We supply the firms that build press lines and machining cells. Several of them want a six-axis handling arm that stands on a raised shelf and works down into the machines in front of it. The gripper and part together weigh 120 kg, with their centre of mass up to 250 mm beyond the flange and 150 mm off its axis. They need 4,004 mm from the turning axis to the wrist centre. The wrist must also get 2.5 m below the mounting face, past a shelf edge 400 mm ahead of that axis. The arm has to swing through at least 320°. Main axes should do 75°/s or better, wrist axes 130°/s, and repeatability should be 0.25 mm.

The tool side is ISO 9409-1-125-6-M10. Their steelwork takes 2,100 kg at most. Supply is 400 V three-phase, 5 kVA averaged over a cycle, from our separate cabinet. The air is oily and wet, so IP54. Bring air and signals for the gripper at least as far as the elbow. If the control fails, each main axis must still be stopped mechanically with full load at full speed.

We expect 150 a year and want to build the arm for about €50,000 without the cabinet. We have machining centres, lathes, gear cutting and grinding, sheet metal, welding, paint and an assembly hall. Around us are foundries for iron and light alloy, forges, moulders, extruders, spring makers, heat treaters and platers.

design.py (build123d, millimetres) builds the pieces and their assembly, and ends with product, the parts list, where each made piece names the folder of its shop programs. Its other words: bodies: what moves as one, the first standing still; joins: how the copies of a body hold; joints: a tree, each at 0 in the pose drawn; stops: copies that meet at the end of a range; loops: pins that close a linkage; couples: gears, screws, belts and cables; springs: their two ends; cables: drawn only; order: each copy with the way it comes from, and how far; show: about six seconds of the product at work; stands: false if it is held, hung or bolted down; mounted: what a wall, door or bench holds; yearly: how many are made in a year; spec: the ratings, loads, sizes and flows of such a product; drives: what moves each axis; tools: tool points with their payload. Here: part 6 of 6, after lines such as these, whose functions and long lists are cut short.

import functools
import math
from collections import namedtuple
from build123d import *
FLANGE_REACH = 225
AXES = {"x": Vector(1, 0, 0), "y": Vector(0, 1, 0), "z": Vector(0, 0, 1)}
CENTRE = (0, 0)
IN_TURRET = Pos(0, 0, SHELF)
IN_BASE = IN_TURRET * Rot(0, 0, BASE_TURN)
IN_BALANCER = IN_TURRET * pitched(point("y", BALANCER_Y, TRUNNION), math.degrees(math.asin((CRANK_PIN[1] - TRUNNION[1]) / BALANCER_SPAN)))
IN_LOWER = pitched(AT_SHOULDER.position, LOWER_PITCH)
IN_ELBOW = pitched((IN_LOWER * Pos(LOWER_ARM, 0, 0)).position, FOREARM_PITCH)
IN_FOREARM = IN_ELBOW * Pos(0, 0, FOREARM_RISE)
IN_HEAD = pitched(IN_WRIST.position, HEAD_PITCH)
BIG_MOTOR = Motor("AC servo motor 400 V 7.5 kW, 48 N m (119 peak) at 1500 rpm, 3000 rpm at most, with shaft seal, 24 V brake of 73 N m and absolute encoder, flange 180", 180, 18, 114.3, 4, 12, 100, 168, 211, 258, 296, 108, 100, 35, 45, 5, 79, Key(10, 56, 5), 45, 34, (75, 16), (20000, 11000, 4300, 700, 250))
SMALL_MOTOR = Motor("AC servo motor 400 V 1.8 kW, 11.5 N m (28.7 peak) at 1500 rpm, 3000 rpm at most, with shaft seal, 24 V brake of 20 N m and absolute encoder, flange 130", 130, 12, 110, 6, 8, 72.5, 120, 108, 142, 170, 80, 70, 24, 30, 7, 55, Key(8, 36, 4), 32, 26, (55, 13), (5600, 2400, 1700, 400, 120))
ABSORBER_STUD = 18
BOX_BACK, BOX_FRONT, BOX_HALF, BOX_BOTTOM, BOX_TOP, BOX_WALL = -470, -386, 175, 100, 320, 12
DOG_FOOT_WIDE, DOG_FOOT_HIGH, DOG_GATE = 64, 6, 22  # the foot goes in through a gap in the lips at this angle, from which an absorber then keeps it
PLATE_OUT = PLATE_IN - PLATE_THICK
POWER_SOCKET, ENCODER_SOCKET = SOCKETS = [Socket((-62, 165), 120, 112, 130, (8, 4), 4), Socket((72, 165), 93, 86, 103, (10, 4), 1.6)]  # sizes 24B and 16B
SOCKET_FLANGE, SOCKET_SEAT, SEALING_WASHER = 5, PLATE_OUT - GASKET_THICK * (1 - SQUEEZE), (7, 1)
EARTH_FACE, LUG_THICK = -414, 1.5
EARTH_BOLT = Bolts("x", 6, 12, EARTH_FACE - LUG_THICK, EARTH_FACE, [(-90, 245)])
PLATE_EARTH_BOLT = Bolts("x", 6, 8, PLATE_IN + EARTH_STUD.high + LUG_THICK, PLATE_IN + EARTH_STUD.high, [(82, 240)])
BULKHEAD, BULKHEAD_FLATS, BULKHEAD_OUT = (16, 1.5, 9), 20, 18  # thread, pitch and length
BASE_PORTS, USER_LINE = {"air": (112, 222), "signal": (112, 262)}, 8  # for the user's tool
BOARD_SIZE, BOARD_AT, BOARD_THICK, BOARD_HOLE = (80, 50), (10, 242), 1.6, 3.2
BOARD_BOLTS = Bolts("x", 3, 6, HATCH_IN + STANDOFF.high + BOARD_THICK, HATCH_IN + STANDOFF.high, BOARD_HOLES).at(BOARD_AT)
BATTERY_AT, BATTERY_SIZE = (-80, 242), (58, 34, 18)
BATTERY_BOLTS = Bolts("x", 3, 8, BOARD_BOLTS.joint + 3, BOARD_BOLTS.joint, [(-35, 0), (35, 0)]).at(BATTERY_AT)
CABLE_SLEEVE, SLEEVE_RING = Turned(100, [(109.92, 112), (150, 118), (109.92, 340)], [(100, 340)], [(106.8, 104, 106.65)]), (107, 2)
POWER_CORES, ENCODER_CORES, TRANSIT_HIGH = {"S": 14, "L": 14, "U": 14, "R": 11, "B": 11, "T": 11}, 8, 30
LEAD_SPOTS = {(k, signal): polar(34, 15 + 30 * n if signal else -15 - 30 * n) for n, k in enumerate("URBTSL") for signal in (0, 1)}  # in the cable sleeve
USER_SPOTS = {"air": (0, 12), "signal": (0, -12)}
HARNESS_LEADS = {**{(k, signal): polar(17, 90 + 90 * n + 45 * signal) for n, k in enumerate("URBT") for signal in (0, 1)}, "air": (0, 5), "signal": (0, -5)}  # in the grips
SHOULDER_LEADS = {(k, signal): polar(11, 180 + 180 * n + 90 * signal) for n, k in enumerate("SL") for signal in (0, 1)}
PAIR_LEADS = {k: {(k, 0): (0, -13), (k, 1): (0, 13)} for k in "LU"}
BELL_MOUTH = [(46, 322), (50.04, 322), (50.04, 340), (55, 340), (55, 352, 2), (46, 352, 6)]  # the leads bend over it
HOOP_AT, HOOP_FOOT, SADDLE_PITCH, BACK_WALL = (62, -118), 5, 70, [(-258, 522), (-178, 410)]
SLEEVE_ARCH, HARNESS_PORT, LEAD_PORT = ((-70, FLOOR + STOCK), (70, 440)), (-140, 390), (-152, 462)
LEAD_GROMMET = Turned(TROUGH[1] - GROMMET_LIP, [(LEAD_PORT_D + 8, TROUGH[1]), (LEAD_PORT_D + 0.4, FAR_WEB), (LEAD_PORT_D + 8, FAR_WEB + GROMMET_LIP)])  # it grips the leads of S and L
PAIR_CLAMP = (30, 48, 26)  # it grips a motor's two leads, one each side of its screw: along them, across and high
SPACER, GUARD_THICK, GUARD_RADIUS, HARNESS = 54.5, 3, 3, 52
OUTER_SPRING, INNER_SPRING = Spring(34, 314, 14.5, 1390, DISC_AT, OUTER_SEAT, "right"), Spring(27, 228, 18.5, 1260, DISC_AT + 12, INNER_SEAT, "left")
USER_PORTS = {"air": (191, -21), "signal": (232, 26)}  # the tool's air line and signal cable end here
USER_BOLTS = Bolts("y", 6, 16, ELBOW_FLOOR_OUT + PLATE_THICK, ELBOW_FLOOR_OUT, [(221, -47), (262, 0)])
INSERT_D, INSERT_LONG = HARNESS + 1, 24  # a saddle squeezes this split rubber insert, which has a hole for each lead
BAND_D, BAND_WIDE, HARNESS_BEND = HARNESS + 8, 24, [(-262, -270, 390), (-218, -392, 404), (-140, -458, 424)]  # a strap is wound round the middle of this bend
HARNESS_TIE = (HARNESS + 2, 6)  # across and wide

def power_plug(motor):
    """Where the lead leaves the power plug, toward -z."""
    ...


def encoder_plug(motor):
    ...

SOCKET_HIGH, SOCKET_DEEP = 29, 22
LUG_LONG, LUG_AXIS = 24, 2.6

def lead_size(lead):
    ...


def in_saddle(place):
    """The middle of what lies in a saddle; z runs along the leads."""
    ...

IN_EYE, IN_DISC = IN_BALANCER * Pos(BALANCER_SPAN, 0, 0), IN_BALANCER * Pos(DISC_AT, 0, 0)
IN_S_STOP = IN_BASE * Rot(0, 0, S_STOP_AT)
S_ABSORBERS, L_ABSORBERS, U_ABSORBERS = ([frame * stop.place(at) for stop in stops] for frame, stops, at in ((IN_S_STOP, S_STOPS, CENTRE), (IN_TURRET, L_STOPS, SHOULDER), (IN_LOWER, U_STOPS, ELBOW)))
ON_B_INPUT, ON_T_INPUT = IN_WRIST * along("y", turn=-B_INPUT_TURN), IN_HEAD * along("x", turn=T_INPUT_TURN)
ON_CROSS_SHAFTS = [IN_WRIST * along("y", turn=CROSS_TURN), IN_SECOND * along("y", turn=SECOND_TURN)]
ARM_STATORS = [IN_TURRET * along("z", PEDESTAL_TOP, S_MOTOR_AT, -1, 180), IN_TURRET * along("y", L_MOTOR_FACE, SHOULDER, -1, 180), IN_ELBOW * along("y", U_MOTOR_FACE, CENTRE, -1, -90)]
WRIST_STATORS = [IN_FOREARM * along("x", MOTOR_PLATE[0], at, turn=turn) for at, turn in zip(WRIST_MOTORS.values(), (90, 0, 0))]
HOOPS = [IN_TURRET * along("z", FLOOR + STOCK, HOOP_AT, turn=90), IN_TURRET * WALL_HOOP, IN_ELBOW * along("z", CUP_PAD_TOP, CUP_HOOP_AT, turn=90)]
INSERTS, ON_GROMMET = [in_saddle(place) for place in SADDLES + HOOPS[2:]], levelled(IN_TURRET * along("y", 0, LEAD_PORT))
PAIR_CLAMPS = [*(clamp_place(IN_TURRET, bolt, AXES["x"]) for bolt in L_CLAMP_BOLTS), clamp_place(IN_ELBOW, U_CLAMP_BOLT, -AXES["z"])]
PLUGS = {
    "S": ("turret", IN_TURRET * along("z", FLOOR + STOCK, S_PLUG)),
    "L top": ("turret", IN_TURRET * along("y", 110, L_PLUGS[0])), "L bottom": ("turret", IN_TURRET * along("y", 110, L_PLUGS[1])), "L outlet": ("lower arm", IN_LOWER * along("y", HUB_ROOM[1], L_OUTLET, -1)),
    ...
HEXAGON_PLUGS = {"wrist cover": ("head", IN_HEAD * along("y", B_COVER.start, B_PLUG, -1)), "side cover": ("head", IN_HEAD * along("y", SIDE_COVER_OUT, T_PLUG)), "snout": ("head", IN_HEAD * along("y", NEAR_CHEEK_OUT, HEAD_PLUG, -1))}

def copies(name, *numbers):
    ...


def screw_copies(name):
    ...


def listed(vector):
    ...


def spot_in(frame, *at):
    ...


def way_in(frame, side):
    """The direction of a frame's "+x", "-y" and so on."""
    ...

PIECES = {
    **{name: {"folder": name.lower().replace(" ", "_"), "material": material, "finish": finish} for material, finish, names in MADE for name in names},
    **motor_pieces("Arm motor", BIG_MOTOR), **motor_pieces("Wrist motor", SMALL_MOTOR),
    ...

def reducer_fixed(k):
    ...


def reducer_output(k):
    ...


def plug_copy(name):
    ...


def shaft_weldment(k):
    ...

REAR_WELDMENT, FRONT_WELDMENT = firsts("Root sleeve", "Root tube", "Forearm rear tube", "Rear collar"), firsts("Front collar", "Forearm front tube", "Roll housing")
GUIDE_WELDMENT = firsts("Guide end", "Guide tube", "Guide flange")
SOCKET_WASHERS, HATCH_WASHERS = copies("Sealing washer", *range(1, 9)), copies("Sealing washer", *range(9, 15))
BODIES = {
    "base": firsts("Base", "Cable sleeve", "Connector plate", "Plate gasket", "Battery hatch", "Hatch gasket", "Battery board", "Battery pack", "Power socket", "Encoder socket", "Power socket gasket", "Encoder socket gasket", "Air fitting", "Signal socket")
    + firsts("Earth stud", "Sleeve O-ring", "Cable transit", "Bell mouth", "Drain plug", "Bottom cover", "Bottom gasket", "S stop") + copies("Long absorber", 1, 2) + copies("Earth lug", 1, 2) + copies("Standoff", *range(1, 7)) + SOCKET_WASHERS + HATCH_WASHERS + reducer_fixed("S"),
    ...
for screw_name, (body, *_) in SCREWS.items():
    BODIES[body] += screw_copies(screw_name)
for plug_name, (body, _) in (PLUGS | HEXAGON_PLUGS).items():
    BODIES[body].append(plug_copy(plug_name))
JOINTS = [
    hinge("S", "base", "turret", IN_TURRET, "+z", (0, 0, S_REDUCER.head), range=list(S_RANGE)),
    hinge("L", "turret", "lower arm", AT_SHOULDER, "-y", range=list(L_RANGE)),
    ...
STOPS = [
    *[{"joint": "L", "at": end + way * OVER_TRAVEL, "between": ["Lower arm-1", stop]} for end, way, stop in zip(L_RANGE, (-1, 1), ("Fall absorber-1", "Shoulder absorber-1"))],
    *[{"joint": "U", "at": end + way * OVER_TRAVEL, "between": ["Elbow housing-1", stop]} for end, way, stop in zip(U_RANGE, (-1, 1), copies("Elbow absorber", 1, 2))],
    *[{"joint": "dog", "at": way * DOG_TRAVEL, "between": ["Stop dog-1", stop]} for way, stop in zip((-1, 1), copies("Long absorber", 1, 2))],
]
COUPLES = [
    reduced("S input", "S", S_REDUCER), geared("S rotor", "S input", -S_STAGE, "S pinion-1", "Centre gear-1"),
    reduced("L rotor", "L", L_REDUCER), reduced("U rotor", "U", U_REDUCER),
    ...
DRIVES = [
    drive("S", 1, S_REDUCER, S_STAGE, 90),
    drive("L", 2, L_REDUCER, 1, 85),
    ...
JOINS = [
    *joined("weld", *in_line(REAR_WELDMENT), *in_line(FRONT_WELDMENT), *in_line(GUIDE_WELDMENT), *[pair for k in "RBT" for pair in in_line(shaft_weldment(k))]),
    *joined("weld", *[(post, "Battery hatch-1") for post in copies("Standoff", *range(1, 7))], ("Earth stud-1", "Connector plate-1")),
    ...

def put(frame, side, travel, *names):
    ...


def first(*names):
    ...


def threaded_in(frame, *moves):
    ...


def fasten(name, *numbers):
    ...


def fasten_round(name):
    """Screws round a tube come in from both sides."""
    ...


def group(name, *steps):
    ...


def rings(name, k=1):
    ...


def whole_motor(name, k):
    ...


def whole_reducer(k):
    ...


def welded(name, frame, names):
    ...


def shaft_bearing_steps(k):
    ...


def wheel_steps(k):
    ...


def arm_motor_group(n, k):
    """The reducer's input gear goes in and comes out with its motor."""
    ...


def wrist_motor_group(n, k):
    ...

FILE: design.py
def cartridge_group(name, n, cartridge, screw):
    shaft = ON_CROSS_SHAFTS[n - 1]
    return group(name, first(cartridge), put(shaft, "+z", 60, f"Cross shaft-{n}"), put(shaft, "-z", 30, *rings("Cross bearing", 2 * n - 1)), put(shaft, "+z", 30, *rings("Cross bearing", 2 * n)),
                 put(shaft, "-z", 30, f"Mitre shim-{n + 1}"), put(shaft, "-z", 30, f"T mitre spacer-{n + 1}"), put(shaft, "+z", 30, f"Preload shim-{n}"),
                 *[{"put": copies("Small key", k), "path": threaded_in(shaft, ("+x", 4), (side, 40))} for k, side in ((2 * n, "-z"), (2 * n + 1, "+z"))],
                 put(shaft, "-z", 30, f"T mitre gear-{n + 1}"), put(shaft, "-z", 10, f"End washer-{2 * n}"), fasten(screw, 1))


def guard_steps(name, frame, spacers, saddles):
    return [group(f"{name} guard", first(f"{name} guard-1"), put(frame, "+y", 60, *copies("Saddle insert", *saddles)), put(frame, "+y", 60, *copies("Harness saddle", *saddles)), fasten(f"{name} saddle screw"), put(frame, "+y", 60, *copies("Guard spacer", *spacers))),
            put(frame, "-y", 150, f"@{name} guard"), fasten(f"{name} guard screw")]


def absorber_steps(places, names):
    return [put(place, "+z", ABSORBER_STUD + 2, name) for place, name in zip(places, names)]


def plug_steps(*names):
    return [put((PLUGS | HEXAGON_PLUGS)[name][1], "+z", 20, plug_copy(name)) for name in names]


UP, NEAR, FAR = (IN_TURRET, "+z"), (IN_TURRET, "-y"), (IN_TURRET, "+y")
FORWARD, BACKWARD, OUTWARD, INWARD = (IN_FOREARM, "+x"), (IN_FOREARM, "-x"), (IN_BALANCER, "+x"), (IN_BALANCER, "-x")
ORDER = [
    group("sleeve", first("Cable sleeve-1"), put(IN_BASE, "-z", 20, "Sleeve O-ring"), put(IN_BASE, "-z", 40, "Cable transit"), put(*UP, 30, "Bell mouth")),
    first("Base-1"), put(IN_BASE, "-y", 30, "Drain plug"), put(*UP, 30, *[plug_copy(name) for name in PLUGS if name.startswith("deck")]), put(IN_BASE, "-x", 80, "Earth lug"), fasten("Earth screw"), put(*UP, 260, "@sleeve"), fasten("Sleeve screw"),
    put(IN_BASE, "-z", 20, "Bottom gasket"), put(IN_BASE, "-z", 20, "Bottom cover"), fasten("Bottom cover screw"),
    put(*UP, 260, *whole_reducer("S")), fasten("S case screw"), put(*UP, 120, "Centre gear"), fasten("Centre gear screw"), put(*UP, 120, "S face O-ring"),
    group("S stop", first("S stop-1"), put(*UP, 100, "Stop dog") | {"turn": {"at": listed(spot_in(IN_S_STOP, 0, 0, 0)), "axis": listed(way_in(IN_S_STOP, "+z")), "angle": DOG_GATE}},
          *absorber_steps(S_ABSORBERS, copies("Long absorber", 1, 2))), put(*UP, 120, "@S stop"), fasten("S stop screw"),
    group("turret", first("Turret-1"), put(IN_TURRET, "-z", 100, "Sleeve seal"), put(*FAR, 100, "Lead grommet"), put(*NEAR, 40, *copies("Buffer", 1, 2)), put(*UP, 40, "Turret dowel", "Turret diamond pin"), *plug_steps("S", "L top", "L bottom"),
          *absorber_steps(L_ABSORBERS, ("Fall absorber-1", "Shoulder absorber-1"))),
    put(*UP, 200, "@turret"), {"put": copies("Turret screw", 1, 2, 3, 4), "path": threaded_in(IN_TURRET, ("+z", 115), ("+y", 300))}, put(*UP, 420, *screw_copies("Turret screw")[4:]), put(*UP, 400, "Lead hoop"), fasten("Hoop screw"),
    put(HOOPS[1], "+z", 60, "Lead hoop-2"), fasten("Wall hoop screw"), put(*FAR, 40, *copies("Lead clamp", 1, 2)), fasten("L clamp screw"),
    group("pinion S", first("S pinion-1"), put(*UP, 100, *rings("S pinion bearing")), put(*UP, 80, "S pinion circlip")),
    group("motor S", first(*whole_motor("Arm motor", 1)), put(IN_TURRET, "-z", 90, "@pinion S"), put(IN_TURRET, "-z", 10, "Big washer"), fasten("S pinion screw")),
    put(*UP, 400, "@motor S"), fasten("S motor screw"),
    arm_motor_group(2, "L"), put(*NEAR, 650, *reducer_fixed("L"), *reducer_output("L")), fasten("L case screw"), put(*FAR, 300, "@motor L"), fasten("L motor screw"),
    group("lower arm", first("Lower arm-1"), *absorber_steps(U_ABSORBERS, copies("Elbow absorber", 1, 2)), *plug_steps("U head", "L outlet")), put(*NEAR, 550, "@lower arm"), fasten("Hub screw"),
    put(*NEAR, 300, "Support arm"), put(*NEAR, 60, *rings("Support bearing")), fasten("Support arm screw"), put(*NEAR, 40, "Support cover"), fasten("Support cover screw"),
    group("rod eye", first("Rod eye-1"), put(*NEAR, 50, "Needle bearing-4"), put(*NEAR, 30, "Needle bearing-3"), put(*NEAR, 20, "Eye snap ring")),
    group("rod", first("Balancer rod-1"), put(*OUTWARD, 60, "Rod stud"), put(*OUTWARD, 50, "@rod eye")),
    welded("guide weldment", IN_BALANCER, GUIDE_WELDMENT), group("guide", first("@guide weldment"), put(*INWARD, 70, "Rear bush")), group("guide bush", first("Guide bush-1"), put(*OUTWARD, 20, "Rod wiper")),
    # A guarded press holds the springs down while the disc is screwed on; from then on the pack holds its own preload.
    group("spring pack", first("Balancer cap-1"), *plug_steps("guide bush"), put(*OUTWARD, 110, "@guide bush"), fasten("Guide bush screw"), put(*INWARD, 30, "@guide"), fasten("Guide screw"), put(*OUTWARD, 1200, "@rod"),
          put(*INWARD, 1050, "Inner spring"), put(*INWARD, 1050, "Outer spring"), put(*INWARD, 40, "Spring disc"), fasten("Spring disc screw")),
    group("balancer", first("Balancer shell-1"), put(*NEAR, 30, "Needle bearing-1"), put(*FAR, 30, "Needle bearing-2"), put(*OUTWARD, 1100, "@spring pack"), fasten("Balancer cap screw"),
          put(*UP, 400, "Yoke"), put(*NEAR, 100, "Trunnion pin-1"), fasten("Near trunnion screw"), put(*FAR, 100, "Trunnion pin-2"), fasten("Far trunnion screw"), *plug_steps("near trunnion", "far trunnion")),
    # Four jack screws in the shell's back hold the rod out until the crank pin is in.
    put(*UP, 1200, "@balancer"), fasten("Yoke screw"), put(*NEAR, 200, "Crank pin"), fasten("Crank screw"), *plug_steps("crank pin"), put(*INWARD, 20, "Shell cover"), fasten("Shell cover screw"),
    arm_motor_group(3, "U"),
    group("user plate", first("User plate-1"), put(*FAR, 20, "Air fitting-2", "Signal socket-2")),
    group("elbow", first("Elbow housing-1"), put(*FORWARD, 30, "Cradle dowel", "Cradle diamond pin"), *plug_steps("U cup"), put(*NEAR, 170, *reducer_fixed("U"), *reducer_output("U")), fasten("U case screw"),
          put(*FAR, 260, "@motor U"), fasten("U motor screw"), put(*FAR, 30, "@user plate"), fasten("User plate screw"),
          put(IN_ELBOW, "+z", 60, "Saddle insert-6"), put(IN_ELBOW, "+z", 60, "Lead hoop-3"), fasten("Cup hoop screw"), put(IN_ELBOW, "-x", 40, "Lead clamp-3"), fasten("U clamp screw")),
    put(*FAR, 300, "@elbow"), fasten("Elbow screw"),
    welded("rear tube", IN_FOREARM, REAR_WELDMENT), welded("front tube", IN_FOREARM, FRONT_WELDMENT), *[welded(f"{k} weldment", IN_FOREARM, shaft_weldment(k)) for k in "RBT"],
    group("shaft B", first("@B weldment"), put(*FORWARD, 80, "T needle bearing-1"), put(*FORWARD, 60, "Needle spacer"), put(*FORWARD, 40, "T needle bearing-2"), *shaft_bearing_steps("B")), group("shaft T", first("@T weldment"), *shaft_bearing_steps("T")),
    *[wrist_motor_group(n, k) for n, k in enumerate("RBT", 1)],
    group("rear half", first("@rear tube"), put(*BACKWARD, 20, "R rear seal")),
    group("forearm", first("Gear case-1"), put(*BACKWARD, 30, "Motor plate dowel", "Motor plate diamond pin"), *plug_steps("case top", "case side"), put(*FORWARD, 80, *rings("R shaft bearing", 1)), put(*FORWARD, 80, "@rear half"), *fasten_round("Root screw"),
          put(*FORWARD, 1100, "@R weldment"), put(*FORWARD, 650, *rings("R shaft bearing", 2)), put(*FORWARD, 650, "@front tube"), *fasten_round("Collar screw"), *fasten_round("Collar back screw"),
          put(*FORWARD, 180, *rings("Roll bearing")), put(*FORWARD, 170, "Roll seal"), *plug_steps("R inlet"), *wheel_steps("R"),
          {"put": copies("R input key"), "path": threaded_in(IN_FOREARM, ("+y", 6), ("+x", 150))}, put(*FORWARD, 150, "R reducer input"), put(*FORWARD, 120, "R input circlip"),
          put(*BACKWARD, 1900, "@shaft B"), put(*FORWARD, 170, "Shaft seal"), put(*BACKWARD, 70, "B rear seal"), *wheel_steps("B"), put(*BACKWARD, 1900, "@shaft T"), put(*BACKWARD, 50, "T rear seal"), *wheel_steps("T"),
          put(*FORWARD, 320, *reducer_fixed("R"), *reducer_output("R")), fasten("R case screw"),
          # The shafts' rear ends are still open, and are backed up while their front bearings go on.
          put(*FORWARD, 200, "Pinion cartridge"), fasten("Pinion cartridge screw"), put(*FORWARD, 70, "Pinion shim-1"), put(*FORWARD, 70, *rings("Pinion bearing")), put(*FORWARD, 60, "Pinion shim-2"), put(*FORWARD, 60, "Cartridge circlip"),
          put(*FORWARD, 60, "B mitre spacer"), {"put": copies("B mitre key"), "path": threaded_in(IN_FOREARM, ("+y", 3.2), ("+x", 40))}, put(*FORWARD, 60, "B mitre pinion"), put(*FORWARD, 40, "B mitre circlip"),
          put(*FORWARD, 40, "Thrust shim"), put(*FORWARD, 40, *rings("Thrust bearing")), put(*FORWARD, 40, "Thrust snap ring"), put(*FORWARD, 40, "Mitre shim-1"), put(*FORWARD, 40, "T mitre spacer-1"),
          {"put": ["Small key-1"], "path": threaded_in(IN_FOREARM, ("+y", 4), ("+x", 40))}, put(*FORWARD, 30, "T mitre gear-1"), put(*FORWARD, 10, "End washer-1"), fasten("T shaft screw"),
          put(*BACKWARD, 40, "Motor plate"), fasten("Motor plate screw"), *[put(*BACKWARD, 130, f"@motor {k}") for k in "RBT"], fasten("Wrist motor screw")),
    {"put": ["@forearm"], "path": threaded_in(IN_FOREARM, ("+x", 16), ("+z", 400))}, fasten("Cradle screw"),
    put(*FORWARD, 220, "Wrist body"), *fasten_round("Wrist body screw"), *plug_steps("barrel", "R outlet"),
    cartridge_group("second cartridge", 2, "Second cartridge-1", "Second shaft screw"), cartridge_group("cross cartridge", 1, "Cross cartridge-1", "Cross shaft screw"),
    group("far pivot", first("@cross cartridge"), put(*NEAR, 60, *rings("Cheek bearing"))),
    group("reducer B", first(*whole_reducer("B")), put(*FAR, 30, "Wheel shim"), put(ON_B_INPUT, "+x", 30, "B input key"), put(*FAR, 30, "B mitre wheel"), put(*FAR, 15, "Mitre washer"), fasten("B input screw")),
    group("reducer T", first(*whole_reducer("T")), put(IN_HEAD, "-x", 30, "Mitre shim-4"), put(IN_HEAD, "-x", 30, "T mitre spacer-4"), put(ON_T_INPUT, "+x", 30, "Small key-6"), put(IN_HEAD, "-x", 30, "T mitre gear-4"), put(IN_HEAD, "-x", 10, "End washer-6"), fasten("T input screw")),
    group("tool flange", first("Tool flange-1"), put(IN_HEAD, "-x", 20, "Flange diamond pin")),
    group("head", first("Wrist head-1"), put(*FAR, 60, "Cheek seal")), put(IN_HEAD, "+x", 250, "@head"), put(*NEAR, 130, "@reducer B"), fasten("B case screw"), fasten("B carrier screw"),
    put(*FAR, 110, "@far pivot"), fasten("Cross cartridge screw"), put(*FAR, 110, "@second cartridge"), fasten("Second cartridge screw"),
    put(*FAR, 40, "Transfer gear-1"), put(*FAR, 40, "Transfer gear-2"), put(*FAR, 20, *copies("End washer", 3, 5)), fasten("Cross shaft screw", 2), fasten("Second shaft screw", 2),
    put(*FAR, 20, "Side gasket"), put(*FAR, 20, "Side cover"), fasten("Side cover screw"), *plug_steps("side cover", "snout"),
    group("wrist cover", first("Wrist cover-1"), put(*FAR, 20, "Cover O-ring"), *plug_steps("wrist cover")), put(*NEAR, 30, "@wrist cover"), fasten("Wrist cover screw"),
    put(IN_HEAD, "+x", 110, "@reducer T"), fasten("T case screw"), put(IN_HEAD, "+x", 30, "@tool flange"), fasten("Flange screw"), *plug_steps("flange"),
    *guard_steps("Rear", IN_TURRET, (1, 2), (1,)), *guard_steps("Front", IN_TURRET, (3, 4, 5), (2,)), *guard_steps("Arm", IN_LOWER, range(6, 14), (3, 4)),
    put(*NEAR, 30, "Guard stay"), *guard_steps("Elbow", IN_FOREARM, (14, 15), (5,)), fasten("Stay screw"),
    group("connector plate", first("Connector plate-1"), put(IN_BASE, "+x", 20, "Earth stud"), put(IN_BASE, "-x", 10, "Power socket gasket", "Encoder socket gasket"), put(IN_BASE, "-x", 30, "Power socket", "Encoder socket"),
          put(IN_BASE, "-x", 10, *SOCKET_WASHERS), fasten("Socket screw"), put(IN_BASE, "-x", 20, "Air fitting", "Signal socket"), put(IN_BASE, "+x", 20, "Earth lug-2"), fasten("Plate earth screw")),
    put(IN_BASE, "-x", 20, "Plate gasket"), put(IN_BASE, "-x", 50, "@connector plate"), fasten("Connector plate screw"),
    group("hatch", first("Battery hatch-1"), put(IN_BASE, "+x", 20, *copies("Standoff", *range(1, 7))), put(IN_BASE, "+x", 20, "Battery board"), fasten("Board screw"), put(IN_BASE, "+x", 30, "Battery pack"), fasten("Battery screw")),
    put(IN_BASE, "-x", 20, "Hatch gasket"), put(IN_BASE, "-x", 50, "@hatch"), put(IN_BASE, "-x", 10, *HATCH_WASHERS), fasten("Hatch screw"),
]


# ---------------------------------------------------------------- cables
FRAMES = {"base": IN_BASE, "turret": IN_TURRET, "lower arm": IN_LOWER, "forearm": IN_ELBOW}


def laid(body, *spots):
    """Points of a way: the body that carries each, where it lies, and its heading if a grip sets one."""
    return [(body, spot_in(FRAMES[body], *at), None) for at in spots]


def gripped(body, place, start=-INSERT_LONG / 2, end=INSERT_LONG / 2, spot=CENTRE):
    return [(body, spot_in(place, *spot, z), way_in(place, "+z")) for z in (start, end)]


def clamped(body, n, lead):
    return gripped(body, PAIR_CLAMPS[n], -PAIR_CLAMP[0] / 2, PAIR_CLAMP[0] / 2, PAIR_LEADS[lead[0]][lead])


# The fabric sleeve runs from grip to grip. Between them the harness is 8% longer than the shoulder needs at full stretch, and 7% longer than the elbow does.
GRIPS = [gripped(body, place) for body, place in zip(("turret", "turret", "lower arm", "lower arm", "forearm", "forearm"), INSERTS)]
SLEEVES = [
    laid("turret", (-140, *HARNESS_PORT), (-195, *HARNESS_PORT), (-252, -185, 384), *HARNESS_BEND) + GRIPS[0][:1],
    GRIPS[0][1:] + laid("turret", (-28, -467, 524), (40, -467, 546), (130, -467, 553), (256, -468, 544), (330, -467, 530), (385, -439, 515)) + GRIPS[1][:1],
    GRIPS[1][1:] + laid("turret", (516, -439, 500), (609, -449, 456), (699, -467, 444), (768, -466, 484))
    + laid("lower arm", (122, -408, 2), (170, -354, 24), (225, -337, 28), (305, -319, -8), (365, -289, -42)) + GRIPS[2][:1],
    GRIPS[2][1:] + GRIPS[3][:1],
    GRIPS[3][1:] + laid("lower arm", (630, -290, -26), (690, -305, -8), (752, -324, 15), (818, -333, 23), (950, -327, 26), (1047, -324, 36), (1125, -324, 48)) + laid("forearm", (15, -324, 98), (83, -321, 144)) + GRIPS[4][:1],
]
# Every lead has about a metre to twist in between the transit and its next grip: the arm's lie on the turret's floor, and those of S and L behind them, under the balancer's trunnions.
SLACK_LOOP = laid("turret", (46, -56, 396), (*HOOP_AT, 375), (60, -172, 387), (20, -222, 388), (-40, -212, 388), (-88, -158, 389))
ELBOW_TURN = GRIPS[4][1:] + laid("forearm", (205, -301, 186), (219, -258, 198), (198, -224, 205), (110, -216, 205), (42, -219, 202), (-28, -180, 202)) + GRIPS[5]
ARM_WAY = SLACK_LOOP + [at for sleeve in SLEEVES for at in sleeve] + ELBOW_TURN
SHOULDER_WAY = (laid("turret", (-48, -14, 402), (-76, -72, 431), (-65, -152, 428), (-71, -245, 436), (-134, -281, 460), (-191, -238, 481)) + gripped("turret", in_saddle(HOOPS[1]))
                + laid("turret", (-176, -55, 472)) + gripped("turret", ON_GROMMET, LEAD_GROMMET.start, LEAD_GROMMET.outside[-1][1]))
# From the last shared grip to just behind each motor's power plug (0) and encoder plug (1).
BRANCHES = {
    ("S", 0): laid("turret", (-175, 131, 497), (-207, 149, 563), (-206, 163, 707), (-152, 164, 722)),
    ("S", 1): laid("turret", (-154, 117, 513), (-157, 141, 580), (-156, 175, 713), (-96, 169, 767)),
    ("L", 0): laid("turret", (-127, 167, 442), (-84, 260, 416)) + clamped("turret", 0, ("L", 0)) + laid("turret", (125, 266, 401), (213, 226, 422), (334, 178, 448)) + clamped("turret", 1, ("L", 0))
    + laid("turret", (547, 197, 461), (530, 292, 457), (516, 401, 455), (574, 441, 451)),
    ("L", 1): laid("turret", (-140, 167, 428), (-100, 261, 388)) + clamped("turret", 0, ("L", 1)) + laid("turret", (125, 265, 375), (214, 227, 398), (333, 175, 425)) + clamped("turret", 1, ("L", 1))
    + laid("turret", (533, 201, 435), (565, 301, 434), (585, 427, 436), (636, 483, 444)),
    ("U", 0): laid("forearm", (-47, -43, 184), (-136, -32, 97), (-155, -45, 77)) + clamped("forearm", 2, ("U", 0)) + laid("forearm", (-160, 4, -93), (-72, 145, -147), (-7, 195, -164), (90, 250, -152), (87, 315, -125), (35, 324, -107)),
    ("U", 1): laid("forearm", (-91, -36, 149), (-118, -47, 121), (-158, -69, 67)) + clamped("forearm", 2, ("U", 1)) + laid("forearm", (-161, -21, -65), (-123, 138, -76), (-98, 313, -80), (-25, 368, -68)),
    ("R", 0): laid("forearm", (-52, -29, 228), (-21, -49, 294), (-2, -67, 312)), ("R", 1): laid("forearm", (-60, -40, 236), (-46, -54, 281)),
    ("B", 0): laid("forearm", (-34, -17, 234), (-25, 36, 267), (-8, 92, 299)), ("B", 1): laid("forearm", (-37, -35, 218), (-43, 44, 271), (-37, 79, 300)),
    ("T", 0): laid("forearm", (-26, 0, 191), (-15, 72, 186), (4, 106, 185)), ("T", 1): laid("forearm", (-46, -4, 189), (-43, 55, 188)),
}
USER_WAY = laid("forearm", (-50, -20, 196), (-22, 42, 140), (55, 62, 104), (150, 48, 78))
BOARD_PLUGS = [(BOARD_BOLTS.head, BOARD_AT[0] + u, BOARD_AT[1] + 2.75) for u in (-28, 28)]  # J1 and J2, between their pins
SOCKET_IN = SOCKET_SEAT + SOCKET_DEEP
# The loops in the box let the plate and the hatch be taken off and laid aside.
BACKUP_LOOP = [(-438, 38, 246), (-424, 8, 272), (-420, -22, 250), (-422, 10, 216), (-424, 70, 200), (-434, 106, 174)]
EARTH_WAYS = [
    [(SOCKET_IN, POWER_SOCKET.at[0] - 48, POWER_SOCKET.at[1]), (-432, -118, 172), (-420, -140, 225), (-416, -120, 282), (-412, -62, 286), (-410, -38, 236), (-412, -66, 194), (-416, -88, 204),
     (EARTH_FACE - LUG_AXIS, EARTH_BOLT.spots[0][0], EARTH_BOLT.spots[0][1] - LUG_LONG)],
    [(SOCKET_IN, POWER_SOCKET.at[0] + 48, POWER_SOCKET.at[1]), (-438, -8, 174), (-438, 30, 192), (-450, 72, 194), (PLATE_EARTH_BOLT.joint + LUG_AXIS, PLATE_EARTH_BOLT.spots[0][0], PLATE_EARTH_BOLT.spots[0][1] - LUG_LONG)],
]


def headings(points):
    """At each point, the heading that its grip sets, or the tangent of the circle through it and its neighbours."""
    spots = [at for _, at, _ in points]
    return [sum((leg / leg.length ** 2 for leg in ((at - a, b - at) if way is None else [way]) if leg.length), Vector()).normalized() for a, (_, at, way), b in zip(spots[:1] + spots, points, spots[1:] + spots[-1:])]


def beside(points, spot):
    """The way of one lead in a bundle."""
    sides = [(way, way.cross(AXES["z"]).normalized()) for way in headings(points)]
    return [(body, at + side * spot[0] + way.cross(side) * spot[1], held) for (body, at, held), (way, side) in zip(points, sides)]


def cable(d, finish, points):
    return {"d": d, "finish": finish, "through": [[body, listed(at), listed(way)] for (body, at, _), way in zip(points, headings(points))]}


def up_the_sleeve(y, z, u, v):
    """Down the duct from that place in the box, round a bow of slack under the deck, and through the transit."""
    side = math.copysign(1, y)
    return [(BOX_FRONT - 34, 0.85 * y, z - 5), (-270, 0.7 * y, z - 92), (-190, 0.7 * y + 25 * side, z - 102), (u - 85, v + 115 * side, z - 108), (u - 20, v + 108 * side, 50), (u, v + 50 * side, 42),
            *[(u, v, z) for z in (CABLE_SLEEVE.start - 10, CABLE_SLEEVE.start, CABLE_SLEEVE.start + TRANSIT_HIGH, BELL_MOUTH[0][1], BELL_MOUTH[2][1])]]


def motor_lead(n, k, signal):
    """From the base's socket, up through the cable sleeve, to a motor's plug."""
    motor, stator_place = (BIG_MOTOR, ARM_STATORS[n]) if n < 3 else (SMALL_MOTOR, WRIST_STATORS[n - 3])
    lead, (socket_y, socket_z) = (k, signal), SOCKETS[signal].at
    y, z = socket_y + 24 * (n % 3 - 1), socket_z + (8 if n > 2 else -8)
    rise = laid("base", (SOCKET_IN, y, z), *up_the_sleeve(y, z, *LEAD_SPOTS[lead]))
    shared = beside(SHOULDER_WAY, SHOULDER_LEADS[lead]) if k in "SL" else beside(ARM_WAY, HARNESS_LEADS[lead])
    mouth = encoder_plug(motor) if signal else power_plug(motor)
    end = [(shared[-1][0], spot_in(stator_place, mouth - Vector(0, 0, back)), None) for back in (25, 0)]
    return cable(lead_size(lead), "black rubber", rise + shared + BRANCHES[lead] + end)


def user_line(n, k, finish):
    """From the base's port to the elbow's, in the middle of the harness."""
    inside, (y, z), (x_out, z_out) = PLATE_OUT + BULKHEAD[2], BASE_PORTS[k], USER_PORTS[k]
    rise = laid("base", (inside, y, z), (inside + 22, y, z - 8), (-436 + 10 * n, y - 4, 190), *up_the_sleeve(y - 10 * n, 165, *USER_SPOTS[k])[1:])
    end = laid("forearm", *[(x_out, USER_BOLTS.head - BULKHEAD[2] - back, z_out) for back in (20, 10, 0)])
    return cable(USER_LINE, finish, rise + beside(ARM_WAY + USER_WAY, HARNESS_LEADS[k]) + end)


def harness_band(sleeve, k, d, wide):
    """A strap round that sleeve, at its point k."""
    (body, middle, _), way = sleeve[k], headings(sleeve)[k]
    return cable(d, "#4a4645 fabric", [(body, middle + way * wide * side, None) for side in (-0.5, 0.5)])


def battery_leads(*way):
    """Plus and minus, side by side."""
    return [cable(1.6, finish, laid("base", *(Vector(at) + Vector(0, 0, rise) for at in way))) for finish, rise in (("red rubber", 1.25), ("black rubber", -1.25))]

# The controller stands in its own cabinet, with the fuses, the six amplifiers, the brake relays and the two-channel stop circuit, which takes the power off all drives and lets all brakes fall.
# Rail 400 V 3~ (amplifiers, 5 kVA) -> power socket -> one screened hybrid cable a motor: S, L, U 4 x 4 mm2 for 25.7 A (64 A peak); R, B, T 4 x 1.5 mm2 for 8.4 A (20 A peak); the fourth core is earth.
# Each phase has a contact of its own, of 70 A for S, L, U and 40 A for R, B, T, in the power socket, and each brake wire one of 10 A.
# Earth -> power socket -> two leads of 4 mm2 -> the earth screw in the base, and the stud on the connector plate.
# Rail 24 V (brake relays, 1.1 A each for S, L, U and 0.5 A for R, B, T) -> power socket -> 2 x 0.75 mm2 in the same cable -> each motor's spring brake.
# Rail 5 V (amplifiers, 0.15 A each) and serial data -> encoder socket -> one screened cable of three pairs a motor -> each absolute encoder.
# Rail 3.6 V (battery pack, 0.2 mA in all) -> battery board (diodes, resistor, hold-up capacitor) -> encoder socket -> third pair of each encoder cable.
# For the user's tool: air at 6 bar through a tube of 8, and 12 cores for 24 V and 1.5 A, from the connector plate to the user plate at the elbow.
CABLES = [
    *[cable(HARNESS, "#9d9593 fabric", sleeve) for sleeve in SLEEVES],
    *[motor_lead(n, k, signal) for n, k in enumerate("SLURBT") for signal in (0, 1)],
    *battery_leads((BATTERY_BOLTS.joint + BATTERY_SIZE[2], *BATTERY_AT), (-434, -78, 242), (-428, -48, 244), (-438, -20, 245), BOARD_PLUGS[0]),
    *battery_leads(BOARD_PLUGS[1], *BACKUP_LOOP, (SOCKET_IN, ENCODER_SOCKET.at[0] + 36, ENCODER_SOCKET.at[1])),
    *[cable(4.5, "green rubber", laid("base", *way)) for way in EARTH_WAYS],
    user_line(0, "air", "blue rubber"), user_line(1, "signal", "black rubber"),
    harness_band(SLEEVES[0], 4, BAND_D, BAND_WIDE), *[harness_band(SLEEVES[n], k, *HARNESS_TIE) for n, k in ((1, 2), (2, 3), (2, 5), (2, 7), (2, 8), (4, 5))],
]

product = {
    "name": "Long-reach six-axis shelf robot, 120 kg at 4,004 mm",
    "yearly": 150,
    "pieces": PIECES,
    "bodies": BODIES,
    "joins": JOINS,
    "joints": JOINTS,
    "loops": [{"between": ["rod", "lower arm"], "at": listed(IN_EYE.position), "axis": [0, 1, 0]}],
    "stops": STOPS,
    "couples": COUPLES,
    "springs": [{"copy": f"{name} spring-1", "from": ["rod", listed(spot_in(IN_BALANCER, spring.back, 0, 0))], "to": ["balancer", listed(spot_in(IN_BALANCER, spring.front, 0, 0))]} for name, spring in (("Outer", OUTER_SPRING), ("Inner", INNER_SPRING))],
    "drives": DRIVES,
    "tools": [{"on": "Tool flange-1", "at": listed(spot_in(IN_HEAD, FLANGE_REACH, 0, 0)), "payload_kg": 120}],
    "cables": CABLES,
    "order": ORDER,
    "show": [
        {"move": {"L": 40, "U": -5, "B": -35}, "seconds": 1.1},
        {"move": {"S": -60, "L": 25, "U": 20, "R": 90, "B": 30, "T": 180}, "seconds": 1.4},
        {"move": {"S": -100, "L": -22, "U": 42, "R": 0, "B": -20, "T": 360}, "seconds": 1.6},
        {"move": {"S": -50, "L": 30, "U": 0, "B": -30, "T": 90}, "seconds": 1.4},
        {"move": {"S": 0, "L": 0, "U": 0, "B": 0, "T": 0}, "seconds": 1.1},
    ],
    "stands": False,
    "mounted": ["Base-1"],
    "spec": {"grams": 1830000, "volts": 400, "watts": 5000, "ip": 54, "mates": [["Tool flange-1", "PCD 125"]], "loads": [{"on": "Tool flange-1", "newtons": 1180, "way": [0, 0, -1]}]},
}
